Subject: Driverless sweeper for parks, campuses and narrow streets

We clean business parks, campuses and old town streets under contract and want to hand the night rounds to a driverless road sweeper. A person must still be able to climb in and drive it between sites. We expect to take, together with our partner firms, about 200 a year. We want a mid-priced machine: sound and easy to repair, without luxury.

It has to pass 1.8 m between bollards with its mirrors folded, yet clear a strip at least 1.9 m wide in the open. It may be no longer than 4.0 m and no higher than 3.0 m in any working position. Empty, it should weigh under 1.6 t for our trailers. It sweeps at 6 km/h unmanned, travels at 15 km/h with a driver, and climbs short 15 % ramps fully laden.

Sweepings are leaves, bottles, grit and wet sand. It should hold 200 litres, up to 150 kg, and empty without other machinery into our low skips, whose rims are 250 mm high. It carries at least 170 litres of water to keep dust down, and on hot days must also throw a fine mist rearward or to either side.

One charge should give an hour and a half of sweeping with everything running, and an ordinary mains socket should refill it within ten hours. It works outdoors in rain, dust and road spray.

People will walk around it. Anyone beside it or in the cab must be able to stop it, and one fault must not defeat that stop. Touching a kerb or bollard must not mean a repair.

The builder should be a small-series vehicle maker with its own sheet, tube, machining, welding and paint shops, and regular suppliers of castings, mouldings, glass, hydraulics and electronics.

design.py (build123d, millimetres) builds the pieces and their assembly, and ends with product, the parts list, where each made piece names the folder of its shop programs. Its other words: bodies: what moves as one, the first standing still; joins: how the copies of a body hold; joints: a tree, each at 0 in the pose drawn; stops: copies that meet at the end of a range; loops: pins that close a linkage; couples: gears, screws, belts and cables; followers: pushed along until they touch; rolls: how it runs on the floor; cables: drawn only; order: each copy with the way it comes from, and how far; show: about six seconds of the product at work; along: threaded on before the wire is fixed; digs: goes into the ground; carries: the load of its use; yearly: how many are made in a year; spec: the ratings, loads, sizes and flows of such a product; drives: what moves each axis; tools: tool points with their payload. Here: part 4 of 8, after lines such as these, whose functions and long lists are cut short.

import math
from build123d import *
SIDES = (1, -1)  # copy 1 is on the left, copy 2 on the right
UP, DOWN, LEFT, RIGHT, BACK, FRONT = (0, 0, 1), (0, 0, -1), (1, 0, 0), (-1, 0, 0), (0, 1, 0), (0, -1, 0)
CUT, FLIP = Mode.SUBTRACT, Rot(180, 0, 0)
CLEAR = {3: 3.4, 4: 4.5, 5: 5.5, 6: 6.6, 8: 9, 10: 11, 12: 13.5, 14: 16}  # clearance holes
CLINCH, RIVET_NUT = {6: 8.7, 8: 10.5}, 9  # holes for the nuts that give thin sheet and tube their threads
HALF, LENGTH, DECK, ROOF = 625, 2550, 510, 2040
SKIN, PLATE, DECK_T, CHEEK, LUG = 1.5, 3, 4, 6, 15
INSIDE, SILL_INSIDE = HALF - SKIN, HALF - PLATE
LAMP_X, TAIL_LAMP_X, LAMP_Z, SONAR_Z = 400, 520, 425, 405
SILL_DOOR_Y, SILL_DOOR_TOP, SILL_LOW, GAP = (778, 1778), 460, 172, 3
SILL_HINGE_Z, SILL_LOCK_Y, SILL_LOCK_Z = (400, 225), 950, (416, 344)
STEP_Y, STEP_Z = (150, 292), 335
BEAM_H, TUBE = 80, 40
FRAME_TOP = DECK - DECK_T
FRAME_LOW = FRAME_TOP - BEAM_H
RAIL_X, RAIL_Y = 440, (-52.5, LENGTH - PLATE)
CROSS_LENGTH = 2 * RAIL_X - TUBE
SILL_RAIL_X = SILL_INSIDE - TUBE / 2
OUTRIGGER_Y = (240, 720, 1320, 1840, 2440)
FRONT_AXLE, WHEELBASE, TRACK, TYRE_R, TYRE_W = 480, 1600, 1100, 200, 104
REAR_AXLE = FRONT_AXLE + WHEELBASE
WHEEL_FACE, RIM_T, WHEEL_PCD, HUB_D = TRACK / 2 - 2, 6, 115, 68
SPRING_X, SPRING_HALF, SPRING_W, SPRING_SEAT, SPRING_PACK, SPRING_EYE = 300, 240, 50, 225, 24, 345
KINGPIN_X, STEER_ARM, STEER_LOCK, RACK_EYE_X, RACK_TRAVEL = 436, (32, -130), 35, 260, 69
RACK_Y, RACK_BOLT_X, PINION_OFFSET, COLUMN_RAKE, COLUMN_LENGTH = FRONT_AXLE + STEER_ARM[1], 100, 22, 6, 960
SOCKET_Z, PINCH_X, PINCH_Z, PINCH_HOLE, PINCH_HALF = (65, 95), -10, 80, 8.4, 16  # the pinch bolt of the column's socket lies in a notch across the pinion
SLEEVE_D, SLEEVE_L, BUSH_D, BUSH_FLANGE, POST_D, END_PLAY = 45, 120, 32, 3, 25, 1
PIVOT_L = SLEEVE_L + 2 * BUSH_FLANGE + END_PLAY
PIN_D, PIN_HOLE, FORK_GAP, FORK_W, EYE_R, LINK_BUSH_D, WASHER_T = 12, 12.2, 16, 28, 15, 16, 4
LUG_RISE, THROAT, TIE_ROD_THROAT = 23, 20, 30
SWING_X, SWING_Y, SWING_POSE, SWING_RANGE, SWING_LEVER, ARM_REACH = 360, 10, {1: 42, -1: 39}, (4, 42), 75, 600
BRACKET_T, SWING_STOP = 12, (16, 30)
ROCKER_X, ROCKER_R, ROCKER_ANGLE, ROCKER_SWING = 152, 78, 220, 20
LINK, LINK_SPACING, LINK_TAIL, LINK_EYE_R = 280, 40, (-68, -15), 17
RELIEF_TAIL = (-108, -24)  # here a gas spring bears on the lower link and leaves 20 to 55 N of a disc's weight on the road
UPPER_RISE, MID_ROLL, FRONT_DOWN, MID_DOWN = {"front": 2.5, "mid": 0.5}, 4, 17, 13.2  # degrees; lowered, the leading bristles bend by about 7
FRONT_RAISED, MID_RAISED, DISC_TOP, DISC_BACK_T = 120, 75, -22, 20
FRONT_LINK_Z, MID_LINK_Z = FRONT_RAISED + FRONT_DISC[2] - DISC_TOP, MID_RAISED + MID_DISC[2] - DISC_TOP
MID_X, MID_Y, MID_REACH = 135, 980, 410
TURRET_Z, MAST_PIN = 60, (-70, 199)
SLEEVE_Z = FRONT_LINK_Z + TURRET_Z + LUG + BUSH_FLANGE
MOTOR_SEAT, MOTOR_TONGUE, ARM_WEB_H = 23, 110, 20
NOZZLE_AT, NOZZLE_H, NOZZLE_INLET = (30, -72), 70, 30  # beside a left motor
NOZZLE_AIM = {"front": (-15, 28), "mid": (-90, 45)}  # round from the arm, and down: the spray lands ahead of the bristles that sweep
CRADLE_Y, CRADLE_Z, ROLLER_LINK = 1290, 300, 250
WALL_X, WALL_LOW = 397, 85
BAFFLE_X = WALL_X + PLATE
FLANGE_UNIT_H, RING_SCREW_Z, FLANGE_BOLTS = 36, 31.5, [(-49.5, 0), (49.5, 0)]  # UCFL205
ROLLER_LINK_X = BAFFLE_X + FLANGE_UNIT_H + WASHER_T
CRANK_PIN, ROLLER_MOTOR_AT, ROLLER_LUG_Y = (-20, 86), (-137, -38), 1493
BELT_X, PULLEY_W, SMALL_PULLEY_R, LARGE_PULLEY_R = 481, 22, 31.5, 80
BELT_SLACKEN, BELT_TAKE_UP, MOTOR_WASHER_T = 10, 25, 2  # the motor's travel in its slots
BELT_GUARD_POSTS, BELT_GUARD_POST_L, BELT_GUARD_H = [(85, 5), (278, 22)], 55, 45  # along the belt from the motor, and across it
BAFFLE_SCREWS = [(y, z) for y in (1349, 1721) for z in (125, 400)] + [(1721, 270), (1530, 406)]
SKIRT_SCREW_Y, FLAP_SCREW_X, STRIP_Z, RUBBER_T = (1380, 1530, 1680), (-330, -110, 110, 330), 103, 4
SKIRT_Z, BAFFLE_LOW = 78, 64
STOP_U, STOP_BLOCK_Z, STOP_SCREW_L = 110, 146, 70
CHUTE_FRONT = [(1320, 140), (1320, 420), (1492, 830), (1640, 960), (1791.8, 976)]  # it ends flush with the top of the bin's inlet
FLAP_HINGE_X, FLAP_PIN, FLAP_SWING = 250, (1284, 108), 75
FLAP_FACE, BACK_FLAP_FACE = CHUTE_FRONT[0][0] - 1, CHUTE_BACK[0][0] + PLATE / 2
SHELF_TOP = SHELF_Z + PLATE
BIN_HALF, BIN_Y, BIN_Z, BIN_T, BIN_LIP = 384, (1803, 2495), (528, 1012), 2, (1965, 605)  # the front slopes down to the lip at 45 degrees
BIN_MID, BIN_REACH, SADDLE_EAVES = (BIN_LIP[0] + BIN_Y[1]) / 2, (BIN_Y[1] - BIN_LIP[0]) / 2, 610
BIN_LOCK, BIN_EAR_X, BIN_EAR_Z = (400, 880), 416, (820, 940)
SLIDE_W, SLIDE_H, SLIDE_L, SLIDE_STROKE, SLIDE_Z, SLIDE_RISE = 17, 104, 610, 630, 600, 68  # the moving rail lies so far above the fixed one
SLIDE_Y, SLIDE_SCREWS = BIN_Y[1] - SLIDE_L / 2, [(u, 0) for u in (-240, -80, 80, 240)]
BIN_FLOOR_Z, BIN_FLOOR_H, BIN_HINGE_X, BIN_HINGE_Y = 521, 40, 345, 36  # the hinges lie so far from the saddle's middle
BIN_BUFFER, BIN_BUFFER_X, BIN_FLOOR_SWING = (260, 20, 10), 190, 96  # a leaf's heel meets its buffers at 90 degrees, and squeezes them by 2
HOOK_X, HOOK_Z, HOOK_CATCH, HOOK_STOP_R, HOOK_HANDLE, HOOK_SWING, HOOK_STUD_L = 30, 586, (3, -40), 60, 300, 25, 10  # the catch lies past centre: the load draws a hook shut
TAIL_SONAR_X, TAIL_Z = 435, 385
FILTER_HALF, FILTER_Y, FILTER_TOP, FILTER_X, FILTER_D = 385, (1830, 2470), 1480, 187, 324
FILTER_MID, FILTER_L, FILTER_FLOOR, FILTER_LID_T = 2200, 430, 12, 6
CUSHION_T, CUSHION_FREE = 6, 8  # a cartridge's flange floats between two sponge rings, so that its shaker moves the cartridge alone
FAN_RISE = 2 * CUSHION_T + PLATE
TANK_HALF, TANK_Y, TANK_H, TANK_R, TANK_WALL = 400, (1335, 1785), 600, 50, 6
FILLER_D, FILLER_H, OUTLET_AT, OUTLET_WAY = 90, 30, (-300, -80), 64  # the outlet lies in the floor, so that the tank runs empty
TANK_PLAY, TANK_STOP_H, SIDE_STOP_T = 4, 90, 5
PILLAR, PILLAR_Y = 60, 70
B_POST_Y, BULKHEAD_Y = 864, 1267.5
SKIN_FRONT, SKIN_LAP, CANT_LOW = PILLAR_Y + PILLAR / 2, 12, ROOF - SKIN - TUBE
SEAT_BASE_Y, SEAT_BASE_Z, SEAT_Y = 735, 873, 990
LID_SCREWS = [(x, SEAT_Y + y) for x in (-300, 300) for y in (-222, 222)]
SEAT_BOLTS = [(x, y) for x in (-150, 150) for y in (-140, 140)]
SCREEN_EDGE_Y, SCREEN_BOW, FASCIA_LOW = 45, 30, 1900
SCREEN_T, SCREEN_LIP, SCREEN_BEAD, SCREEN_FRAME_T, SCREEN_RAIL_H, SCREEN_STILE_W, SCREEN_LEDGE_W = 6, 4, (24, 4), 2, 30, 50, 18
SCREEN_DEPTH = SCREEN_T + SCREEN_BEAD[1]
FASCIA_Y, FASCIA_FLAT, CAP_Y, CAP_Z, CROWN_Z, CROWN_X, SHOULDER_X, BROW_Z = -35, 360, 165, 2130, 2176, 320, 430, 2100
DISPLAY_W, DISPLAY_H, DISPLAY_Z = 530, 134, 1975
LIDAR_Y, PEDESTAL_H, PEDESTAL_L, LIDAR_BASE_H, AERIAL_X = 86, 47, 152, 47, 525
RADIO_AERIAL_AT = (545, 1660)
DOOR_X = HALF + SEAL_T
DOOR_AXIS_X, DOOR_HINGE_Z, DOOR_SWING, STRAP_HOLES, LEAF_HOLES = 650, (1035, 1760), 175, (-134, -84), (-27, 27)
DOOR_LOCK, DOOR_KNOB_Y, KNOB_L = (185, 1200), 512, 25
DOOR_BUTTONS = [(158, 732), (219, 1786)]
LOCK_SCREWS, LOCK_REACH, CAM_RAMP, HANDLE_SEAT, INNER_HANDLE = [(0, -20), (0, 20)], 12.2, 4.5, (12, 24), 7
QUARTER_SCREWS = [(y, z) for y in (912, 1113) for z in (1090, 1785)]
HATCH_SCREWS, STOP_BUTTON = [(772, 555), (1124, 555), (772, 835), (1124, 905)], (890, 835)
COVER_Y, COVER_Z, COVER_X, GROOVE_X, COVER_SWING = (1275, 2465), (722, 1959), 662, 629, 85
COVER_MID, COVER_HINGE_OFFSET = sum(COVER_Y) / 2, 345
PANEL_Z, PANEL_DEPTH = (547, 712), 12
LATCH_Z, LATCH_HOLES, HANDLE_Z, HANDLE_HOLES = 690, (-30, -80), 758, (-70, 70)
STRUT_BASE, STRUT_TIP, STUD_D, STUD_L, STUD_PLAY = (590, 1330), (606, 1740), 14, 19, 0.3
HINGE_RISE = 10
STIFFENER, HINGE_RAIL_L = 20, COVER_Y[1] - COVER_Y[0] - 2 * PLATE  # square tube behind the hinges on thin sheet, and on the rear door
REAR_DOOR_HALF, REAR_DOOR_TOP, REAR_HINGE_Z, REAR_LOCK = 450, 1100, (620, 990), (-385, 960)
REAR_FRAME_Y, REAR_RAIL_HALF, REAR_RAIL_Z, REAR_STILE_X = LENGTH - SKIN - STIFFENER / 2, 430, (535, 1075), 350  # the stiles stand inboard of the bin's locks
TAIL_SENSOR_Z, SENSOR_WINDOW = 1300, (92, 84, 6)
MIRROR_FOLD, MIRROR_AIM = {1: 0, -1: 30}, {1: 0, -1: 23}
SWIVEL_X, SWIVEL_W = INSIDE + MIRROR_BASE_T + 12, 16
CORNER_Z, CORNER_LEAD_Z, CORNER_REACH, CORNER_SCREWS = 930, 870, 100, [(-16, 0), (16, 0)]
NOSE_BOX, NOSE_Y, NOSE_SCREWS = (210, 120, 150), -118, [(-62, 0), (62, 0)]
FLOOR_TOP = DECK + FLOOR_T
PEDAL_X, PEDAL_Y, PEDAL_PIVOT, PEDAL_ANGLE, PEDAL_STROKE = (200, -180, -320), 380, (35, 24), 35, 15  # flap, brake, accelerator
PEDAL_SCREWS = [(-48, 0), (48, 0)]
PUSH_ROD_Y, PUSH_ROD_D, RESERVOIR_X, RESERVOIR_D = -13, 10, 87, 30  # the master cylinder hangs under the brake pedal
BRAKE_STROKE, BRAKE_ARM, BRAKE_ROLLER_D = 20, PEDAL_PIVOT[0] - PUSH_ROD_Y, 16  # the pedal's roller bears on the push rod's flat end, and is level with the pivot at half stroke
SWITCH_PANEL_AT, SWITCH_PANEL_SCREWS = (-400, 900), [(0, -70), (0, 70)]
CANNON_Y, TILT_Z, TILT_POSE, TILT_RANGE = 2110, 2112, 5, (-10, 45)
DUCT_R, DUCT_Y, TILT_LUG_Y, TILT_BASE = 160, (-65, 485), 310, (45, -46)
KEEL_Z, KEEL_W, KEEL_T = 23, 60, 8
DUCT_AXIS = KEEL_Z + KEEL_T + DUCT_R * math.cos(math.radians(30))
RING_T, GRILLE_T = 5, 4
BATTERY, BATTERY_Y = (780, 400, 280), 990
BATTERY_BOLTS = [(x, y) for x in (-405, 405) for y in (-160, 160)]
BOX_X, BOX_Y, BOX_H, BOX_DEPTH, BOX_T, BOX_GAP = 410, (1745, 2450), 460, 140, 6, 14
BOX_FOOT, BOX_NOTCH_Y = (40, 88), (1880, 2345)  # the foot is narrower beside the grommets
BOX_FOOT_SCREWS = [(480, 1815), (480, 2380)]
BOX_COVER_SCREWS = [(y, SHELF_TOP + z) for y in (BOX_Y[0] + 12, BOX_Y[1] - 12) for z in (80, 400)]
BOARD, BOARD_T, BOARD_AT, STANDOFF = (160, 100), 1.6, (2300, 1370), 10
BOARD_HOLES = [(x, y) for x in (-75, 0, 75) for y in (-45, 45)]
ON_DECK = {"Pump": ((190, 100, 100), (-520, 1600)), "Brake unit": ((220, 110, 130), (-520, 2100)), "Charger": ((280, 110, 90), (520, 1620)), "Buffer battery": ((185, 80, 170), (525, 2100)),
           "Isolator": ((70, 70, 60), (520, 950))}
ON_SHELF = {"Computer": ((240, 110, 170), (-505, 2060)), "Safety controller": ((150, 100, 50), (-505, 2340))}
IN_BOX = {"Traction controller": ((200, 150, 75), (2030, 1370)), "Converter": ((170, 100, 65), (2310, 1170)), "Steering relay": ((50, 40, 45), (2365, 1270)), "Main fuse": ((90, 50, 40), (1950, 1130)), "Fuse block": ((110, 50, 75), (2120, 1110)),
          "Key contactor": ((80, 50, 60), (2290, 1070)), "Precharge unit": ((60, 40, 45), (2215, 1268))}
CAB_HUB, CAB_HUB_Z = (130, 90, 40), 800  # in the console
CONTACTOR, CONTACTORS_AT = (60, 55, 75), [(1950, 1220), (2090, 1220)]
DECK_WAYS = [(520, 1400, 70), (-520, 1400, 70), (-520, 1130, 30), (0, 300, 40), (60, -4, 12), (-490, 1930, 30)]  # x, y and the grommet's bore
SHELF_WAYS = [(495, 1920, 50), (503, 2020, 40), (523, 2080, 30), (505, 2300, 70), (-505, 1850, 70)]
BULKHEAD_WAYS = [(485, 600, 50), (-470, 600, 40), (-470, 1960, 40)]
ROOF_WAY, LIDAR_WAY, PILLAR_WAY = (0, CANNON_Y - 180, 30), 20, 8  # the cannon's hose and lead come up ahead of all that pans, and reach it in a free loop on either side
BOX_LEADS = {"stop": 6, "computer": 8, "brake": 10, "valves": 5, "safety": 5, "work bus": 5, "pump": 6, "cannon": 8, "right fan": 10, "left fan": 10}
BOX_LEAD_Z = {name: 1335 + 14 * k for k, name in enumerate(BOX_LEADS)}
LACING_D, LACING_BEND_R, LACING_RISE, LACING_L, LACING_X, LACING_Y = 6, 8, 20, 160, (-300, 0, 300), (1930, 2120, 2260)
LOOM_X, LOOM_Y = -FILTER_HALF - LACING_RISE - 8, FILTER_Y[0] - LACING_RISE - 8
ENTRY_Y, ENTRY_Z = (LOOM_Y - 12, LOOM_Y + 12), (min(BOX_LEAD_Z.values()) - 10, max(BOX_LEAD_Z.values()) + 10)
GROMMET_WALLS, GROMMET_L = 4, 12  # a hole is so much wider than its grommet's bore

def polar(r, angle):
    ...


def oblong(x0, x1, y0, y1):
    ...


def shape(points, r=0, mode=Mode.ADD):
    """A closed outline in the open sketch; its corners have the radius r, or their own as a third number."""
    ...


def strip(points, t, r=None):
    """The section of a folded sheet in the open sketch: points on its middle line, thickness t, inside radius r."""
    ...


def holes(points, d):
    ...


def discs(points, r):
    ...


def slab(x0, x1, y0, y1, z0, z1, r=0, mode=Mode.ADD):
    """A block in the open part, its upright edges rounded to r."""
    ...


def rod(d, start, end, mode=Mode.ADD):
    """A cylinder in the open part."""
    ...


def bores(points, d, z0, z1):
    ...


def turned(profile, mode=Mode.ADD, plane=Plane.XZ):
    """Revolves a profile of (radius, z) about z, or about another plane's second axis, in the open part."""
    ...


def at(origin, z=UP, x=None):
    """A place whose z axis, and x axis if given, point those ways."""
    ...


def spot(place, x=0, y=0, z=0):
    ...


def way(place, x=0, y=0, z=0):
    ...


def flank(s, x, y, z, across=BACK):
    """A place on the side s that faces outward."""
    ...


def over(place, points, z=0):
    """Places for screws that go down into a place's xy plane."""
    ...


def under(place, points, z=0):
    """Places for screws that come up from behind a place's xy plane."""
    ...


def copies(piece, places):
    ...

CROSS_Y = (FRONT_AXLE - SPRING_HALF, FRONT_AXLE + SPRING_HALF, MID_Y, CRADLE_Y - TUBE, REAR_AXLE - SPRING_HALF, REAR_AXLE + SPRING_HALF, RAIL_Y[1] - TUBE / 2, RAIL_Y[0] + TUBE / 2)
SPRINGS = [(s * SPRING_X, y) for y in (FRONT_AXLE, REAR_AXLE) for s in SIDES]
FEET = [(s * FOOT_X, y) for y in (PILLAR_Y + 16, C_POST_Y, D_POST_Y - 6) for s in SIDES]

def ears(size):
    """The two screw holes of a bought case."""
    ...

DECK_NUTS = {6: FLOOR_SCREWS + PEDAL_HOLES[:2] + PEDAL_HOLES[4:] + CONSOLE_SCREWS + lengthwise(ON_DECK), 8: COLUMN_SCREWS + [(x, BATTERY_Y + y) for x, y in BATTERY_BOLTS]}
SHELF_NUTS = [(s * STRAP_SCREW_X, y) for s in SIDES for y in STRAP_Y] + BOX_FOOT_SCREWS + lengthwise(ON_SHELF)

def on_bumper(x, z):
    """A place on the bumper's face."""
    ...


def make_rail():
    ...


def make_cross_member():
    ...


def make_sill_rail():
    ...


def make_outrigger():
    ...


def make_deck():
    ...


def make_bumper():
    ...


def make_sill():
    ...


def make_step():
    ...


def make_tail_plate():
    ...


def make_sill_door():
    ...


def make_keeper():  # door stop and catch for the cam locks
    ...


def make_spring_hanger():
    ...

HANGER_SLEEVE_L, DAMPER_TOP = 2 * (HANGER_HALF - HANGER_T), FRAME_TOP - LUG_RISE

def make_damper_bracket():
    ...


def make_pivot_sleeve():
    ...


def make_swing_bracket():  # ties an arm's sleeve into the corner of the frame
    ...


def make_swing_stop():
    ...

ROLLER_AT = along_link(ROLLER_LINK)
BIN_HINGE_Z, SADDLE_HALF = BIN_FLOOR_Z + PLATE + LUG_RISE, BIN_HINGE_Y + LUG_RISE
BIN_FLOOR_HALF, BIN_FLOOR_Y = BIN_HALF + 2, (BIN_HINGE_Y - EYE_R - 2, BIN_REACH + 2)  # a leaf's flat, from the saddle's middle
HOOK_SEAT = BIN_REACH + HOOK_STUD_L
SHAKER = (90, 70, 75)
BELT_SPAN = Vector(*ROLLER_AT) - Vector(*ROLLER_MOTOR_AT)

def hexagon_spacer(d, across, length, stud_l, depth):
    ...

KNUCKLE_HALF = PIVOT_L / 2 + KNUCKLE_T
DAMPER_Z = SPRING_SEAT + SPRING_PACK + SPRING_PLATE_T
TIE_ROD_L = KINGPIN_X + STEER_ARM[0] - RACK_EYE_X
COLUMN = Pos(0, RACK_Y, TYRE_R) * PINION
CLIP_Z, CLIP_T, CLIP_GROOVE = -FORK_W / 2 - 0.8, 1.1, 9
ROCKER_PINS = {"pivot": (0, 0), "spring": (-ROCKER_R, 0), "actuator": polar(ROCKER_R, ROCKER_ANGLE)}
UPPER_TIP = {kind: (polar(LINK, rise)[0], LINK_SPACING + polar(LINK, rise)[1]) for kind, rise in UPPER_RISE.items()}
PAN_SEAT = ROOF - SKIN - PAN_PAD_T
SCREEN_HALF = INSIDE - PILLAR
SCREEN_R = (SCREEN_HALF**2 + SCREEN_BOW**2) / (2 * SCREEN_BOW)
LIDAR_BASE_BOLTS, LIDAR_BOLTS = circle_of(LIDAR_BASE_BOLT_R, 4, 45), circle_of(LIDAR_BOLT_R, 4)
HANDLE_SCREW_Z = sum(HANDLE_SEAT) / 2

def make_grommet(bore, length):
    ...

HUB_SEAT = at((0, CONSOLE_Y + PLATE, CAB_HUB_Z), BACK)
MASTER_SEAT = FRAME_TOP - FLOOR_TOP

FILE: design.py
def push_rod_top(pressed):
    """The height of the push rod's end once the brake pedal is pressed by that angle."""
    return PEDAL_PIVOT[1] + polar(BRAKE_ARM, BRAKE_STROKE / 2 - pressed)[1] - BRAKE_ROLLER_D / 2


def make_master_cylinder():  # the brake pedal's screws hold it; its filler comes up through the floor
    with BuildPart() as part:
        slab(-60, 60, -35, 14, MASTER_SEAT - 10, MASTER_SEAT, 10)
        rod(36, (0, PUSH_ROD_Y, MASTER_SEAT - 10), (0, PUSH_ROD_Y, -150))
        slab(0, RESERVOIR_X + 24, -26, 22, -66, -24, 8)
        rod(RESERVOIR_D, (RESERVOIR_X, 0, -24), (RESERVOIR_X, 0, 12))
        bores([(0, PUSH_ROD_Y)], PUSH_ROD_D + 0.1, -70, MASTER_SEAT)
        bores(PEDAL_SCREWS, 6, MASTER_SEAT - 10, MASTER_SEAT)
    return part.part


def make_push_rod():
    with BuildPart() as part:
        rod(PUSH_ROD_D, (0, 0, -50), (0, 0, push_rod_top(0)))
    return part.part


def make_seat():
    with BuildPart() as part:
        with BuildSketch(Plane.YZ):
            shape([(-225, 35, 15), (190, 35, 15), (250, 620, 30), (170, 630, 35), (115, 135, 25), (-235, 150, 45)])
        extrude(amount=230, both=True)
        fillet(part.faces().filter_by(Axis.X).edges(), 12)
        for s in SIDES:
            slab(s * 150 - 18, s * 150 + 18, -170, 170, 0, 36)
        bores(SEAT_BOLTS, 8, 0, 20)
    return part.part


def make_switch_panel():
    with BuildPart() as part:
        slab(-60, 60, -110, 110, 0, 70, 12)
        for k in range(4):
            for x in (-28, 28):
                slab(x - 17, x + 17, -25 + 32 * k, -5 + 32 * k, 70, 76, 2)
        rod(22, (0, -70, 70), (0, -70, 84))
        rod(40, (0, -70, 84), (0, -70, 98))  # stop button
        bores(SWITCH_PANEL_SCREWS, 6, 0, 14)
    return part.part


def make_battery():
    with BuildPart() as part:
        x, y, z = BATTERY[0] / 2, BATTERY[1] / 2, BATTERY[2]
        slab(-x - 28, x + 28, -y + 10, y - 10, 0, 4, 8)
        slab(-x, x, -y, y, 0, z, 12)
        slab(x, x + 30, 60, 140, 150, 200, 5)  # keyed power plug
        bores(BATTERY_BOLTS, CLEAR[8], 0, 4)
    return part.part


def case(size, fins=0):
    """A bought unit's case with two ears and, if it runs warm, fins."""
    with BuildPart() as part:
        x, y, z = size[0] / 2, size[1] / 2, size[2]
        slab(-x - 20, x + 20, -y + 4, y - 4, 0, 3, 5)
        slab(-x, x, -y, y, 0, z, 6)
        if fins:
            with Locations((0, 0, z)), GridLocations(0, size[1] / fins, 1, fins - 1):
                Box(size[0] - 30, size[1] / fins / 2, 16, mode=CUT)
        bores(ears(size), CLEAR[6], 0, 3)
    return part.part

def motor_case(size):
    """A bought unit with a lying motor and a head at one end."""
    with BuildPart() as part:
        x, y, z = size[0] / 2, size[1] / 2, size[2]
        slab(-x - 20, x + 20, -y + 4, y - 4, 0, 3, 5)
        slab(-x, -x / 3, -y, y, 0, z, 8)
        rod(2 * y - 8, (-x / 3, 0, y - 2), (x, 0, y - 2))
        bores(ears(size), CLEAR[6], 0, 3)
    return part.part


def make_isolator():
    size = ON_DECK["Isolator"][0]
    body = case(size)
    with BuildPart() as part:
        add(body)
        rod(50, (0, 0, size[2]), (0, 0, size[2] + 10))
        slab(-28, 28, -7, 7, size[2] + 10, size[2] + 32, 5)  # knob
    return part.part


def make_box_back():  # thick enough to be tapped, and to spread the controller's heat
    with BuildPart() as part:
        with BuildSketch(Plane.XZ.offset(-BOX_Y[1])):
            strip([(BOX_X + BOX_FOOT[1], SHELF_TOP + BOX_T / 2), (BOX_X - BOX_T / 2, SHELF_TOP + BOX_T / 2), (BOX_X - BOX_T / 2, SHELF_TOP + BOX_H)], BOX_T)
        extrude(amount=BOX_Y[1] - BOX_Y[0])
        slab(BOX_X + BOX_FOOT[0], BOX_X + BOX_FOOT[1], *BOX_NOTCH_Y, SHELF_TOP, SHELF_TOP + BOX_T, mode=CUT)
        bores(BOX_FOOT_SCREWS, CLEAR[6], SHELF_TOP, SHELF_TOP + BOX_T)
        with BuildSketch(Plane.YZ.offset(BOX_X)):
            discs(BOX_COVER_SCREWS + [(y + u, z) for size, (y, z) in [*IN_BOX.values(), *((CONTACTOR, p) for p in CONTACTORS_AT)] for u, _ in ears(size)], 3)
            discs([(BOARD_AT[0] + u, BOARD_AT[1] + v) for u, v in BOARD_HOLES], 1.5)
            shape(oblong(*ENTRY_Y, *ENTRY_Z), 4)
        extrude(amount=-BOX_T, mode=CUT)
    return part.part


BOX_SIDES, BOX_FACE, BOX_TOP = (BOX_Y[0] + 26, BOX_Y[1] - 26), BOX_X + BOX_DEPTH, SHELF_TOP + BOX_H - SKIN / 2


def make_box_cover():  # the slits beside its top are filled with sealant
    with BuildPart() as part:
        front, rear = BOX_SIDES
        with BuildSketch(Plane.XY.offset(SHELF_TOP + BOX_GAP)):
            strip([(BOX_X + SKIN / 2, BOX_Y[0]), (BOX_X + SKIN / 2, front), (BOX_FACE, front), (BOX_FACE, rear), (BOX_X + SKIN / 2, rear), (BOX_X + SKIN / 2, BOX_Y[1])], SKIN)
        extrude(amount=BOX_H - BOX_GAP - 4)
        with BuildSketch(Plane.XZ.offset(-rear + SKIN * 1.5)):
            strip([(BOX_FACE, SHELF_TOP + BOX_GAP), (BOX_FACE, BOX_TOP), (BOX_X, BOX_TOP)], SKIN)
        extrude(amount=rear - front - 3 * SKIN)
        with BuildSketch(Plane.YZ.offset(BOX_X)):
            discs(BOX_COVER_SCREWS, CLEAR[6] / 2)
        extrude(amount=SKIN, mode=CUT)
    return part.part


def make_box_seal():  # under the cover's edge; its ends are laid over the back's foot
    with BuildPart() as part:
        (front, rear), top = BOX_SIDES, SHELF_TOP + BOX_GAP + 3
        slab(BOX_X, BOX_FACE + 10, front - 10, rear + 10, SHELF_TOP, top)
        slab(BOX_X, BOX_FACE - 4, front + 4, rear - 4, SHELF_TOP, top, mode=CUT)
        with BuildSketch(Plane.XZ.offset(-BOX_Y[1])):
            shape([(BOX_X, SHELF_TOP), (BOX_X + BOX_FOOT[1], SHELF_TOP), (BOX_X + BOX_FOOT[1], SHELF_TOP + BOX_T), (BOX_X + BOX_T, SHELF_TOP + BOX_T), (BOX_X, SHELF_TOP + 2 * BOX_T)])
        extrude(amount=BOX_Y[1] - BOX_Y[0], mode=CUT)
    return part.part


def make_cable_entry():
    with BuildPart() as part:
        for flange, depth in ((0, -BOX_T - 3), (5, 10)):
            with BuildSketch(Plane.YZ.offset(BOX_X)):
                shape(oblong(ENTRY_Y[0] - flange, ENTRY_Y[1] + flange, ENTRY_Z[0] - flange, ENTRY_Z[1] + flange), 4)
            extrude(amount=depth)
        for name, d in BOX_LEADS.items():
            rod(d, (BOX_X - 10, LOOM_Y, BOX_LEAD_Z[name]), (BOX_X + 10, LOOM_Y, BOX_LEAD_Z[name]), CUT)
    return part.part


def make_relay_board():
    with BuildPart() as part:
        with BuildSketch():
            Rectangle(*BOARD)
            holes(BOARD_HOLES, 3.2)
        extrude(amount=BOARD_T)
    return part.part


def make_board_spacer():
    return hexagon_spacer(3, 5.5, STANDOFF, 5, 7)


# ---------------------------------------------------------------- Standard parts

# Every screw without a lock nut, but for the knobs, is fitted with medium thread locker.
STANDARD = {
    "Hanger bolt": "ISO4014 M12x80", "Hanger nut": "ISO7040 M12", "Spring bolt": "ISO4762 M10x55",
    "Wheel bolt": "ISO4017 M12x20", "Spindle washer": "ISO7089 M20", "Spindle nut": "ISO4035 M20x1.5", "Spindle locknut": "ISO4035 M20x1.5", "Rack bolt": "ISO4762 M10x30",
    "End screw": "ISO4762 M8x20", "Pin clip": "DIN6799 9", "Strut clip": "DIN6799 9", "Motor screw": "ISO4762 M8x20", "Disc screw": "ISO4762 M8x30",
    "Pivot bolt": "ISO4017 M14x35", "Pivot nut": "ISO7040 M14", "Link washer": "ISO7089 M24", "Bearing bolt": "ISO4017 M14x30",
    "Roller motor screw": "ISO4017 M10x35", "Motor washer": "ISO7089 M10", "Guard screw": "ISO7380 M6x10", "Baffle screw": "ISO7380 M6x10", "Skirt screw": "ISO7380 M6x16", "Flap screw": "ISO7380 M6x16",
    "Stop screw": f"ISO4017 M10x{STOP_SCREW_L}", "Stop nut": "ISO4032 M10", "Fan screw": "ISO4762 M6x25",
    "Bin screw": "ISO7380 M6x12", "Slide screw": "ISO7380 M6x16", "Bin rail screw": "ISO7380 M6x10", "Hook clip": "DIN6799 9",
    "Case screw": "ISO4762 M6x12", "Battery screw": "ISO4762 M8x16", "Board screw": "ISO7045 M3x6", "Cover screw": "ISO7380 M6x8",
    "Floor screw": "ISO7380 M6x12", "Pedal screw": "ISO4762 M6x20", "Column screw": "ISO4762 M8x25", "Strap bolt": "ISO4762 M6x10", "Box screw": "ISO4762 M6x16",
    "Foot screw": "ISO4762 M8x16", "Seat screw": "ISO4762 M8x16", "Panel screw": "ISO4762 M6x16", "Leaf screw": "ISO4762 M6x16",
    "Strap screw": "ISO7380 M6x16", "Knob screw": "ISO7380 M6x20", "Holder screw": "ISO7380 M6x16", "Lock screw": "ISO7380 M4x10",
    "Clinch nut": "CLINCH M6", "Latch screw": "ISO4762 M6x10", "Handle screw": "ISO7380 M6x10", "Mirror screw": "ISO7380 M6x16",
    "Sensor screw": "ISO7380 M5x10", "Lamp screw": "ISO4762 M3x16", "Sonar nut": "ISO4035 M20x1.5", "Display screw": "TAPPING 4.8x13",
    "Lidar screw": "ISO4762 M5x16", "Lidar base screw": "ISO4762 M6x55", "Pan screw": "ISO7380 M8x20", "Post screw": "ISO4026 M8x12",
    "Ring screw": "ISO4026 M6x6", "Pinion screw": "ISO4762 M8x45", "Pinion nut": "ISO7040 M8", "Aerial nut": "ISO4035 M12", "Duct screw": "ISO7380 M5x10", "Fan motor screw": "ISO7380 M5x12",
    "Console screw": "ISO4762 M6x20", "Monitor screw": "ISO7380 M5x16", "Lid screw": "ISO7380 M6x10", "Fuse box screw": "ISO7380 M6x20", "Fuse box nut": "ISO7040 M6", "Lever screw": "ISO4026 M5x10",
}
HEADS = {  # across and high
    "ISO4762": {3: (5.5, 3), 5: (8.5, 5), 6: (10, 6), 8: (13, 8), 10: (16, 10)}, "ISO7380": {4: (7.6, 2.2), 5: (9.5, 2.75), 6: (10.5, 3.3), 8: (14, 4.4)},
    "ISO4014": {12: (18, 7.5)}, "ISO4017": {10: (16, 6.4), 12: (18, 7.5), 14: (21, 8.8)}, "ISO7045": {3: (5.6, 2.4)}, "TAPPING": {4.8: (9.1, 4)},
    "ISO7040": {6: (10, 7), 8: (13, 9.2), 10: (16, 11.4), 12: (18, 14.4), 14: (21, 17)}, "ISO4032": {10: (16, 8.4)}, "ISO4035": {12: (18, 6), 20: (30, 10)},
}


def make_heavy_clinch_nut():
    with BuildPart() as part:
        turned([(4, -1.4), (CLINCH[8] / 2 + 0.02, -1.4), (CLINCH[8] / 2 + 0.02, 0), (6.35, 0), (6.35, 5.5), (4, 5.5)])
    return part.part


def make_rivet_nut():  # as set in a 3 mm wall; its thin head lies flush and is left off
    with BuildPart() as part:
        r = RIVET_NUT / 2
        turned([(3.3, 0), (r, 0), (r, -3), (6, -3), (6, -4.5), (r, -4.5), (r, -14), (3, -14), (3, -5), (3.3, -5)])
    return part.part


def standard(name):
    """A screw, nut, washer or clip, modelled simply from its designation."""
    kind, size = STANDARD[name].split()
    d, length = (*map(float, size.lstrip("M").split("x")), 0)[:2]
    across, high = HEADS.get(kind, {}).get(d, (d, 0))
    with BuildPart() as part:
        if kind == "ISO7089":
            turned({10: oblong(5.25, 10, 0, MOTOR_WASHER_T), 20: oblong(10.5, 18.5, 0, 3), 24: oblong(12.5, 22, 0, 4)}[d])
        elif kind == "CLINCH":
            turned([(3, -0.9), (4.35, -0.9), (4.35, 0), (5.5, 0), (5.5, 4), (3, 4)])
        elif kind == "DIN6799":
            turned(oblong(d / 2, 9.25, 0, CLIP_T))
            slab(0, 10, -3.8, 3.8, 0, CLIP_T, mode=CUT)
        elif kind in ("ISO7040", "ISO4032", "ISO4035"):
            with BuildSketch():
                RegularPolygon(across / 2, 6, major_radius=False)
                holes([(0, 0)], d)
            extrude(amount=high)
        else:
            turned([(0, -length), (d / 2 - 0.6, -length), (d / 2, -length + 0.6), (d / 2, 0), (0, 0)])
            if kind in ("ISO4014", "ISO4017"):
                with BuildSketch():
                    RegularPolygon(across / 2, 6, major_radius=False)
                extrude(amount=high)
            else:
                if high:
                    turned([(0, 0), (across / 2, 0), (across / 2, high, high * (0.15 if kind == "ISO4762" else 0.85)), (0, high)])
                with BuildSketch(Plane.XY.offset(high)):
                    RegularPolygon(d * (0.4 if kind == "ISO4762" else 0.27), 6, major_radius=False)
                extrude(amount=-0.55 * (high or d), mode=CUT)
    return part.part


# ---------------------------------------------------------------- Places

HAND = {1: "left", -1: "right"}
FACING = {1: Rot(0, 0, 0), -1: Rot(0, 0, 180)}  # turns a piece of the left side round for the right
TURNED_OVER = {1: Rot(0, 0, 0), -1: Rot(0, 180, 0)}  # the same for a flat piece that lies level
TURRET_Y, CHEEK_Y = -SWING_LEVER, (FORK_GAP + CHEEK) / 2

KINGPINS = [Pos(s * KINGPIN_X, FRONT_AXLE, TYRE_R) for s in SIDES]
SPINDLES = [flank(s, KINGPIN_X, FRONT_AXLE, TYRE_R) for s in SIDES]
WHEELS = {f"{end} {HAND[s]} wheel": flank(s, WHEEL_FACE, y, TYRE_R) for end, y in (("front", FRONT_AXLE), ("rear", REAR_AXLE)) for s in SIDES}
HANGERS = [(x, y + v) for x, y in SPRINGS for v in (-SPRING_HALF, SPRING_HALF)]
HANGER_BOLTS = [at((x, y, SPRING_EYE), (math.copysign(1, x), 0, 0)) for x, y in HANGERS]
RACK = Pos(0, RACK_Y, TYRE_R)
SLEEVES = [*(Pos(s * SWING_X, SWING_Y, SLEEVE_Z) for s in SIDES), *(p * Pos(0, 0, -SLEEVE_L / 2) for p in KINGPINS)]

ARMS = [Pos(s * SWING_X, SWING_Y, FRONT_LINK_Z) * Rot(0, 0, s * SWING_POSE[s] - 90) for s in SIDES]
MIDS = [Pos(s * MID_X, MID_Y, MID_LINK_Z) * FACING[s] for s in SIDES]
LIFTS = dict(zip(("front left", "front right", "mid left", "mid right"), ARMS + MIDS))
MOTORS = [*(p * Pos(ARM_REACH, 0, MOTOR_SEAT) for p in ARMS), *(p * Pos(MID_REACH, 0, MOTOR_SEAT) * Rot(s * MID_ROLL, 0, 0) for s, p in zip(SIDES, MIDS))]
DISCS = [p * Pos(0, 0, DISC_TOP - MOTOR_SEAT) for p in MOTORS]
SPRAY_NOZZLES = [p * Pos(NOZZLE_AT[0], s * NOZZLE_AT[1], 0) * Rot(0, 0, s * NOZZLE_AIM[name.split()[0]][0]) for name, s, p in zip(LIFTS, 2 * SIDES, MOTORS)]
ROCKER_Z, SPRING_LINK_X = FRONT_LINK_Z + TURRET_Z + LUG / 2, ROCKER_X - ROCKER_R
ROCKERS = [Pos(s * ROCKER_X, CROSS_Y[0], ROCKER_Z) * TURNED_OVER[s] for s in SIDES]

CRADLE = Pos(0, CRADLE_Y, CRADLE_Z)
ROLLER, ROLLER_MOTOR = CRADLE * Pos(0, *ROLLER_AT), CRADLE * Pos(0, *ROLLER_MOTOR_AT)
LINK_MID_X = ROLLER_LINK_X + LUG / 2
PIVOT_UNITS = [CRADLE * flank(s, BAFFLE_X, 0, 0, UP) for s in SIDES]
ROLLER_UNITS = [ROLLER * at((s * ROLLER_LINK_X, 0, 0), (-s, 0, 0), (0, *ROLLER_AT)) for s in SIDES]
ROLLER_MOTOR_SEAT = ROLLER_MOTOR * at((-ROLLER_LINK_X, 0, 0), LEFT, UP)
BELT = ROLLER_MOTOR * at((-BELT_X, 0, 0), LEFT, (0, BELT_SPAN.X, BELT_SPAN.Y))
BELT_GUARD = BELT * Pos(0, 0, BELT_X - ROLLER_LINK_X - LUG - BELT_GUARD_POST_L - SKIN)
FLAP_AXIS = (0, FLAP_FACE - HINGE_RISE, CHUTE_FRONT[0][1] - GAP / 2)

TILT = Pos(0, CANNON_Y, TILT_Z) * Rot(TILT_POSE, 0, 0)
DUCT = TILT * at((0, 0, DUCT_AXIS), BACK)
GRILLE, NOZZLES = DUCT * Pos(0, 0, DUCT_Y[0] - RING_T), DUCT * Pos(0, 0, DUCT_Y[1] + RING_T)
PAN_MOTOR = at((0, CANNON_Y, PAN_SEAT), DOWN)
LEAVES = {end: Pos(0, BIN_MID, 0) * FACING[s] for end, s in zip(("rear", "front"), SIDES)}  # of the bin's floor

LUGS = [
    *(at((s * SPRING_LINK_X, CROSS_Y[1] - TUBE / 2, ROCKER_Z), FRONT) for s in SIDES),
    *(at((s * (MID_X + MAST_PIN[0]), MID_Y, FRAME_LOW), DOWN) for s in SIDES),
    at((LINK_MID_X, ROLLER_LUG_Y, FRAME_LOW), DOWN, BACK),
    TILT * at((0, TILT_LUG_Y, KEEL_Z), DOWN, BACK),
    *(at((s * (MID_X + RELIEF_TAIL[0]), MID_Y, FRAME_LOW), DOWN) for s in SIDES),
    at((0, CROSS_Y[3] - TUBE / 2, FRAME_LOW + 20), FRONT, UP),
    *(p * at((s * BIN_HINGE_X, SADDLE_HALF, BIN_HINGE_Z), FRONT, UP) for p in LEAVES.values() for s in SIDES),
]
# Each pair of fork ears: on the rockers' posts, on the spring plates and in the bin's floor
FORKS = [
    *(at((s * (ROCKER_X + LUG_RISE), CROSS_Y[0], ROCKER_Z), (-s, 0, 0)) for s in SIDES),
    *(Pos(*p, DAMPER_Z) for p in SPRINGS),
    *(p * at((s * BIN_HINGE_X, BIN_HINGE_Y, BIN_FLOOR_Z + PLATE), UP, BACK) for p in LEAVES.values() for s in SIDES),
]
LUG_PINS = [spot(p, z=LUG_RISE) for p in LUGS]
# Each actuator: its base pin, its rod's pin, the side that its motor is on, the body that carries it and the one that it moves
SHORT = {
    **{f"front {HAND[s]} lift": (spot(p, MAST_PIN[0], 0, MAST_PIN[1]), spot(p, LINK_TAIL[0], 0, LINK_TAIL[1]), way(p, y=s), f"{HAND[s]} turret", f"front {HAND[s]} lower link") for s, p in zip(SIDES, ARMS)},
    **{f"mid {HAND[s]} lift": (pin, spot(p, LINK_TAIL[0], 0, LINK_TAIL[1]), Vector(FRONT), "frame", f"mid {HAND[s]} lower link") for s, p, pin in zip(SIDES, MIDS, LUG_PINS[2:])},
    "roller lift": (LUG_PINS[4], spot(CRADLE, LINK_MID_X, *CRANK_PIN), Vector(LEFT), "frame", "cradle"),
}
LONG = {
    **{f"{HAND[s]} swing": (spot(rocker, *ROCKER_PINS["actuator"]), spot(p, 0, s * TURRET_Y, TURRET_Z + LUG / 2), Vector(UP), f"{HAND[s]} rocker", f"{HAND[s]} turret") for s, p, rocker in zip(SIDES, ARMS, ROCKERS)},
    "cannon tilt": (Vector(0, CANNON_Y + TILT_BASE[0], TILT_Z + TILT_BASE[1]), LUG_PINS[5], Vector(LEFT), "cannon post", "cannon"),
    "flap": (LUG_PINS[8], Vector(0, *FLAP_PIN), Vector(RIGHT), "frame", "flap"),
}
ACTUATORS = SHORT | LONG
# The springs that are pinned like them
FRONT_RELIEFS = {f"front {HAND[s]} relief": (spot(p, RELIEF_TAIL[0], 0, MAST_PIN[1]), spot(p, RELIEF_TAIL[0], 0, RELIEF_TAIL[1]), way(p, y=s), f"{HAND[s]} turret", f"front {HAND[s]} lower link") for s, p in zip(SIDES, ARMS)}
MID_RELIEFS = {f"mid {HAND[s]} relief": (pin, spot(p, RELIEF_TAIL[0], 0, RELIEF_TAIL[1]), Vector(FRONT), "frame", f"mid {HAND[s]} lower link") for s, p, pin in zip(SIDES, MIDS, LUG_PINS[6:])}
SPRING_LINKS = {f"{HAND[s]} spring link": (pin, spot(rocker, *ROCKER_PINS["spring"]), Vector(UP), "frame", f"{HAND[s]} rocker") for s, rocker, pin in zip(SIDES, ROCKERS, LUG_PINS)}
SPRUNG = FRONT_RELIEFS | MID_RELIEFS | SPRING_LINKS
LINK_PINS = {name: {"lower root": (0, 0), "upper root": (0, LINK_SPACING), "lower tip": (LINK, 0), "upper tip": UPPER_TIP[name.split()[0]]} for name in LIFTS}


def fork_pin(end, other_end, side):
    """The place of the pin in one end of an actuator or spring; its clip goes on from below."""
    across = side.cross(other_end - end)
    return at(end, side, -across if across.Z < -1e-6 else across)


# Each pin: its place (head toward +z, clip from -x) and its body
PINS = {
    **{f"{name} {pin}": (p * at((x, 0, z), BACK, RIGHT), f"{name} carrier" if x else f"{name[6:]} turret" if "front" in name else "frame") for name, p in LIFTS.items() for pin, (x, z) in LINK_PINS[name].items()},
    **{f"{name} base": (fork_pin(a, b, side), f"{name} case") for name, (a, b, side, *_) in (ACTUATORS | SPRUNG).items()},
    **{f"{name} tip": (fork_pin(b, a, side), f"{name} pin" if name in SHORT else f"{name} rod") for name, (a, b, side, *_) in (ACTUATORS | SPRUNG).items()},
    **{f"{HAND[s]} tie rod {end}": (at((s * x, RACK_Y, TYRE_R), UP, BACK), f"{HAND[s]} tie rod") for s in SIDES for end, x in (("inner", RACK_EYE_X), ("outer", RACK_EYE_X + TIE_ROD_L))},
    "cannon trunnion": (TILT * at((0, 0, 0), LEFT), "cannon"),
    **{f"{HAND[s]} rocker": (at(p.position, UP, BACK), "frame") for s, p in zip(SIDES, ROCKERS)},
    **{f"damper {n} {end}": (at((x, y, z), BACK, (x, 0, 0)), "frame") for n, (x, y) in enumerate(SPRINGS, 1) for end, z in (("foot", DAMPER_Z + LUG_RISE), ("top", DAMPER_TOP))},
    **{f"{end} floor hinge {k}": (p * at((s * BIN_HINGE_X, BIN_HINGE_Y, BIN_HINGE_Z), (-s, 0, 0), DOWN), f"{end} bin floor") for end, p in LEAVES.items() for k, s in enumerate(SIDES, 1)},
}
# Each end washer with its screw: its seat
SHAFT_ENDS = {
    **{f"{HAND[s]} knuckle": p * Pos(0, 0, -KNUCKLE_HALF) * FLIP for s, p in zip(SIDES, KINGPINS)},
    **{f"{HAND[s]} turret": p * Pos(0, 0, TURRET_Z + LUG + PIVOT_L) for s, p in zip(SIDES, ARMS)},
    **{f"{name} disc": p * FLIP for name, p in zip(LIFTS, DISCS)},
    **{f"cradle {HAND[s]}": CRADLE * flank(s, ROLLER_LINK_X + LUG, 0, 0) for s in SIDES},
    "roller": ROLLER * flank(-1, BELT_X + PULLEY_W / 2, 0, 0),
    "roller motor": ROLLER_MOTOR * flank(-1, BELT_X + PULLEY_W / 2, 0, 0),
    "steering shaft": COLUMN * Pos(0, 0, COLUMN_LENGTH + 0.5),
    **{f"front hook {end}": at((-HOOK_X, BIN_MID + v * (HOOK_SEAT + CHEEK), HOOK_Z), (0, v, 0)) for end, v in zip(("lever", "jaw"), SIDES)},
}


def hinge_at(point, outward, toward_frame):
    return at(point, Vector(outward).cross(Vector(toward_frame)), outward)


# Each weld-on hinge: its place, the body that it carries, the way that its pin points, and the pieces that its two halves are welded to.
# Upright pins point up; level ones point at each other, so that nothing can slide off them
HINGES = [
    *((hinge_at((s * (HALF + HINGE_RISE), SILL_DOOR_Y[1] - GAP / 2, z), (s, 0, 0), BACK), f"{HAND[s]} sill door", UP, f"Sill-{k}", f"Sill door-{k}") for k, s in enumerate(SIDES, 1) for z in SILL_HINGE_Z),
    *((hinge_at((s * FLAP_HINGE_X, *FLAP_AXIS[1:]), FRONT, UP), "flap", (-s, 0, 0), "Chute front-1", "Flap bar-1") for s in SIDES),
    *((hinge_at((s * (HALF + HINGE_RISE), COVER_MID + v * COVER_HINGE_OFFSET, COVER_Z[1] + GAP / 2), (s, 0, 0), UP), f"{HAND[s]} cover", (0, -v, 0), f"Side skin-{k}", f"Cover top-{k}") for k, s in enumerate(SIDES, 1) for v in SIDES),
    *((hinge_at((REAR_DOOR_HALF - GAP / 2, LENGTH + HINGE_RISE, z), BACK, LEFT), "rear door", UP, "Rear skin-1", "Rear door-1") for z in REAR_HINGE_Z),
]
HINGE_HANDS = [round(way(p, z=1).dot(Vector(pin))) for p, _, pin, *_ in HINGES]
HINGE_PLACES = {s: [p for (p, *_), hand in zip(HINGES, HINGE_HANDS) if hand == s] for s in SIDES}
# Each cam lock: its place, its door, and the sheet under its screws
LOCKS = {
    **{f"{HAND[s]} {level} sill lock": (flank(s, SILL_INSIDE, SILL_LOCK_Y, z, FRONT), f"{HAND[s]} sill door", PLATE) for s in SIDES for level, z in zip(("upper", "lower"), SILL_LOCK_Z)},
    "rear lock": (at((REAR_LOCK[0], LENGTH - SKIN, REAR_LOCK[1]), BACK, RIGHT), "rear door", SKIN),
    **{f"{HAND[s]} bin lock": (at((s * BIN_LOCK[0], BIN_Y[1] - PLATE, BIN_LOCK[1]), BACK, (s, 0, 0)), "bin", PLATE) for s in SIDES},
    **{f"{HAND[s]} door lock": (flank(s, DOOR_X, *DOOR_LOCK, FRONT), f"{HAND[s]} door", PLATE) for s in SIDES},
}
LOCK_PLACES = [p for p, *_ in LOCKS.values()]
DOOR_HANDLES = [p * side for p in LOCK_PLACES[-2:] for side in (Pos(), Pos(0, 0, -INNER_HANDLE) * FLIP)]
LEVER_SCREWS = [p * at((0, 15, HANDLE_SCREW_Z), BACK) for p in DOOR_HANDLES + LOCK_PLACES[:-2]]
DOOR_HINGES = [hinge_at((s * DOOR_AXIS_X, B_POST_Y, z), (s, 0, 0), BACK) for s in SIDES for z in DOOR_HINGE_Z]
COVERS = [Pos(0, COVER_MID, 0) * FACING[s] for s in SIDES]
# Behind the side skins, the covers and the rear skin
HINGE_RAILS = [
    *(at((s * (INSIDE - STIFFENER / 2), COVER_MID - HINGE_RAIL_L / 2, COVER_Z[1] + GAP / 2 + v * (GAP + STIFFENER) / 2), BACK) for v in SIDES for s in SIDES),
    Pos(REAR_DOOR_HALF + STIFFENER / 2, REAR_FRAME_Y, DECK + GAP),
]
LATCHES = [flank(s, HALF + PANEL_DEPTH, COVER_MID, LATCH_Z, UP) for s in SIDES]
HANDLES = [flank(s, COVER_X, COVER_MID, HANDLE_Z) for s in SIDES]
STUDS = [at((s * x, y, z), heading, (-s, 0, 0)) for s in SIDES for y, heading in zip(COVER_Y, (BACK, FRONT)) for x, z in (STRUT_BASE, STRUT_TIP)]
STRUTS = [(spot(base, z=STUD_L + 5), spot(tip, z=STUD_L + 5)) for base, tip in zip(STUDS[::2], STUDS[1::2])]
STOP_BUTTONS = [flank(s, DOOR_X + 2, *STOP_BUTTON) for s in SIDES]
SWIVELS = [Pos(s * SWIVEL_X, PILLAR_Y, 0) * FACING[s] for s in SIDES]
MIRROR_BASES = [Pos(s * SWIVEL_X, PILLAR_Y, 0) * Rot(0, 0, s * MIRROR_FOLD[s]) * Pos(s * SWIVEL_W / 2, 0, 0) for s in SIDES]
RING_SCREWS = [p * at((0, POST_D / 2 + 6, RING_SCREW_Z), BACK) for p in PIVOT_UNITS + ROLLER_UNITS]
CORNERS = [Pos(s * INSIDE, PILLAR_Y - PILLAR / 2, CORNER_Z) * Rot(0, 0, s * 45 - 90) for s in SIDES]
LAMPS = [*(on_bumper(s * LAMP_X, LAMP_Z) for s in SIDES), *(at((s * TAIL_LAMP_X, LENGTH, LAMP_Z), BACK) for s in SIDES)]
NOSE_SENSOR = at((0, NOSE_Y + 2, DECK + NOSE_BOX[2] / 2 + 5), BACK)
TAIL_SENSOR = at((0, LENGTH - SKIN, TAIL_SENSOR_Z), FRONT)
TAIL_SONARS = [at((s * TAIL_SONAR_X, LENGTH, TAIL_Z), BACK) for s in SIDES]
BIN_BUFFERS = [p * at((s * BIN_BUFFER_X, SADDLE_HALF, BIN_HINGE_Z + LUG_RISE), FRONT) for p in LEAVES.values() for s in SIDES]
FOOT_SEATS = under(Pos(0, 0, DECK), FEET, DECK_T)
PINCH_BOLT = COLUMN * at((PINCH_X, 0, PINCH_Z), FRONT)
AERIALS = [*(Pos(s * AERIAL_X, LIDAR_Y, CAP_Z) for s in SIDES), Pos(*RADIO_AERIAL_AT, ROOF)]
LACING_Z = FILTER_TOP - 10 - LACING_L / 2
LACING_BARS = [*(at((x, FILTER_Y[0], LACING_Z), FRONT, UP) for x in LACING_X), *(flank(-1, FILTER_HALF, y, LACING_Z, UP) for y in LACING_Y)]
FLANGE_R = SCREEN_R - SCREEN_DEPTH
STILE_ANGLE = math.degrees(math.asin(SCREEN_HALF / FLANGE_R) - math.asin(SCREEN_STILE_W / 2 / FLANGE_R))
STILES = [Pos(0, SCREEN_EDGE_Y - SCREEN_BOW + SCREEN_R, 0) * Rot(0, 0, s * STILE_ANGLE) * Pos(0, -math.sqrt(FLANGE_R**2 - SCREEN_STILE_W**2 / 4), 0) for s in SIDES]
DISPLAY = at((0, FASCIA_Y, DISPLAY_Z), FRONT)
LIDAR_BASE = Pos(0, LIDAR_Y, CROWN_Z + PEDESTAL_H)
LIDAR = LIDAR_BASE * Pos(0, 0, LIDAR_BASE_H)
FIXED_RAILS = [at((s * (BIN_HALF + SLIDE_W), SLIDE_Y, SLIDE_Z), (-s, 0, 0)) for s in SIDES]
MOVING_RAILS = [flank(s, BIN_HALF, SLIDE_Y, SLIDE_Z + SLIDE_RISE) for s in SIDES]
HOOKS = [p * Pos(HOOK_X, HOOK_SEAT + CHEEK / 2, HOOK_Z) for p in LEAVES.values()]
# The rear hook's pivot, a stop for each handle, and each leaf's catch
HOOK_STUDS = [
    *(at((x, BIN_Y[1], HOOK_Z), BACK) for x in (HOOK_X, HOOK_X + HOOK_STOP_R, -HOOK_X - HOOK_STOP_R)),
    *(p * at((HOOK_X + HOOK_CATCH[0], BIN_FLOOR_Y[1] + 2 * PLATE, HOOK_Z + HOOK_CATCH[1]), BACK) for p in LEAVES.values()),
]
FANS = [Pos(s * FILTER_X, FILTER_MID, FILTER_TOP + FILTER_LID_T + FAN_RISE) for s in SIDES]
FILTERS = [p * Pos(0, 0, -CUSHION_T - PLATE) for p in FANS]
TANK = Pos(0, sum(TANK_Y) / 2, SHELF_TOP)
TANK_OUTLET = TANK * Pos(*OUTLET_AT) * FLIP

TANK_PADS = [
    TANK * FACING[s] * at(point, heading) for s in SIDES for v in SIDES
    for point, heading in (((v * 200, (TANK_Y[1] - TANK_Y[0]) / 2 + TANK_PLAY, TANK_STOP_H - 20), FRONT), ((TANK_HALF + TANK_PLAY, v * 63, TANK_STOP_H - 20), RIGHT))
]
PEDALS = [Pos(x, PEDAL_Y, FLOOR_TOP) for x in PEDAL_X]
TREADS = [p * Pos(0, *PEDAL_PIVOT) * Rot(-PEDAL_ANGLE, 0, 0) for p in PEDALS]
RELAY_BOARD = flank(1, BOX_X + STANDOFF, *BOARD_AT)
CASES = {
    **{name: (size, at((*p, DECK), UP, BACK)) for name, (size, p) in ON_DECK.items()},
    **{name: (size, at((*p, SHELF_TOP), UP, BACK)) for name, (size, p) in ON_SHELF.items()},
    **{name: (size, flank(1, BOX_X, *p)) for name, (size, p) in IN_BOX.items()},
    **{f"Contactor {k}": (CONTACTOR, flank(1, BOX_X, *p)) for k, p in enumerate(CONTACTORS_AT, 1)},
    **{f"Shaker {k}": (SHAKER, p * Pos(0, 0, FILTER_FLOOR - FILTER_L)) for k, p in enumerate(FILTERS, 1)},
    "Cab hub": (CAB_HUB, HUB_SEAT),
}
# Each grommet: its bore, its place and the piece that it is pressed into
GROMMETS = [
    *((bore, Pos(x, y, FLOOR_TOP if x == 0 else DECK), "Deck-1") for x, y, bore in DECK_WAYS),
    *((bore, Pos(x, y, SHELF_TOP), "Shelf-1") for x, y, bore in SHELF_WAYS),
    *((bore, at((x, BULKHEAD_Y + SKIN, z), BACK), "Bulkhead-1") for x, z, bore in BULKHEAD_WAYS),
    *((PILLAR_WAY, flank(s, INSIDE, PILLAR_Y, CORNER_LEAD_Z), f"Pillar-{k}") for k, s in enumerate(SIDES, 1)),
    (LIDAR_WAY, at((0, LIDAR_Y, CROWN_Z - SKIN), DOWN), "Cap top-1"),
    (LIDAR_WAY, LIDAR_BASE, "Pedestal-1"),
]
BEAM_Z, TUBE_Z, CANT_Z = FRAME_TOP - BEAM_H / 2, FRAME_TOP - TUBE / 2, CANT_LOW + TUBE / 2


def both(x, y=0, z=0):
    """A flat piece's places on the two sides."""
    return [Pos(s * x, y, z) for s in SIDES]


def flanks(x, points):
    """Places that face outward, at each (y, z) on the left and then on the right."""
    return [flank(s, x, y, z) for s in SIDES for y, z in points]


def inward(x, points):
    return [p * FLIP for p in flanks(x, points)]


def each(places, *steps):
    return [p * step for p in places for step in steps]


def ends(table, end):
    """The places of actuators' cases (0) or rods (1)."""
    return [at((a, b)[end], b - a, side) for a, b, side, *_ in table.values()]


def pattern(places, points, z, flip=False):
    """Screws in the same pattern at each place, from the front or from behind."""
    return [q for p in places for q in (under if flip else over)(p, points, z)]


# The M6 clinch nuts of each sheet
CLINCH_NUTS = {
    **{f"Side skin-{k}": [flank(s, INSIDE, *p) * FLIP for p in QUARTER_SCREWS + HATCH_SCREWS] for k, s in enumerate(SIDES, 1)},
    **{f"Chamber wall-{k}": [flank(s, WALL_X, *p) * FLIP for p in BAFFLE_SCREWS] for k, s in enumerate(SIDES, 1)},
    **{f"Baffle-{k}": [flank(s, BAFFLE_X, y, SKIRT_Z) * FLIP for y in SKIRT_SCREW_Y] for k, s in enumerate(SIDES, 1)},
    "Flap bar-1": [at((x, FLAP_FACE + PLATE, STRIP_Z), BACK) for x in FLAP_SCREW_X],
    "Chute back-1": [at((x, BACK_FLAP_FACE - PLATE, STRIP_Z), FRONT) for x in FLAP_SCREW_X],
    "Deck-1": under(Pos(0, 0, DECK), DECK_NUTS[6], DECK_T),
    "Shelf-1": under(Pos(0, 0, SHELF_TOP), SHELF_NUTS, PLATE),
    "Seat base-1": under(Pos(0, 0, SEAT_BASE_Z), LID_SCREWS, PLATE),
    "Pedestal-1": under(LIDAR_BASE, LIDAR_BASE_BOLTS, PLATE),
    **{f"Door frame-{k}": [flank(s, DOOR_X, *p) * FLIP for p in DOOR_BUTTONS] for k, s in enumerate(SIDES, 1)},
    "Console-1": under(HUB_SEAT, ears(CAB_HUB), PLATE),
}


def grommets(size, length=GROMMET_L):
    return copies(make_grommet(size, length), [place for bore, place, _ in GROMMETS if bore == size])


if __name__ == "__main__":
    assembly = Compound(children=[
        *copies(make_deck(), [Pos(0, 0, FRAME_TOP)]),  # Deck
        *copies(make_rail(), [at((s * RAIL_X, RAIL_Y[0], BEAM_Z), BACK) for s in SIDES]),  # Rail
        *copies(make_cross_member(), [at((-CROSS_LENGTH / 2, y, BEAM_Z), LEFT) for y in CROSS_Y]),  # Cross member
        *copies(make_sill_rail(), [at((s * SILL_RAIL_X, 5, TUBE_Z), BACK) for s in SIDES]),  # Sill rail
        *copies(make_outrigger(), flanks(RAIL_X + TUBE / 2, [(y, TUBE_Z) for y in OUTRIGGER_Y])),  # Outrigger
        *copies(make_bumper(), [Pos()]),  # Bumper
        *copies(make_sill(), both(HALF - PLATE / 2)),  # Sill
        *copies(make_step(), [Pos(s * HALF, sum(STEP_Y) / 2, STEP_Z) * FACING[s] for s in SIDES]),  # Step
        *copies(make_tail_plate(), [Pos(0, LENGTH, 0)]),  # Tail plate
        *copies(make_sill_door(), both(HALF - PLATE / 2)),  # Sill door
        *copies(make_keeper(), [*(at((s * (SILL_INSIDE - 6), SILL_LOCK_Y - 55, FRAME_TOP - TUBE), LEFT) for s in SIDES), at((-REAR_DOOR_HALF, LENGTH - SKIN - 6, REAR_LOCK[1] + 73), FRONT)]),  # Keeper
        *copies(make_spring_hanger(), [Pos(x, y, FRAME_LOW) for x, y in HANGERS]),  # Spring hanger
        *copies(make_damper_bracket(), each([Pos(*p, DAMPER_TOP) * FACING[s] for p, s in zip(SPRINGS, 2 * SIDES)], Pos(0, CHEEK_Y, 0), Pos(0, -CHEEK_Y, 0))),  # Damper bracket
        *copies(make_pivot_sleeve(), SLEEVES),  # Pivot sleeve
        *copies(make_swing_bracket(), [Pos(s * SWING_X, SWING_Y, FRAME_LOW - BRACKET_T / 2) * TURNED_OVER[s] for s in SIDES]),  # Swing bracket
        *copies(make_swing_stop(), each(both(SWING_X + SWING_LEVER - SWING_STOP[0] / 2, SWING_Y - EYE_R - SWING_STOP[1] / 2, FRAME_LOW - BRACKET_T), FLIP)),  # Swing stop
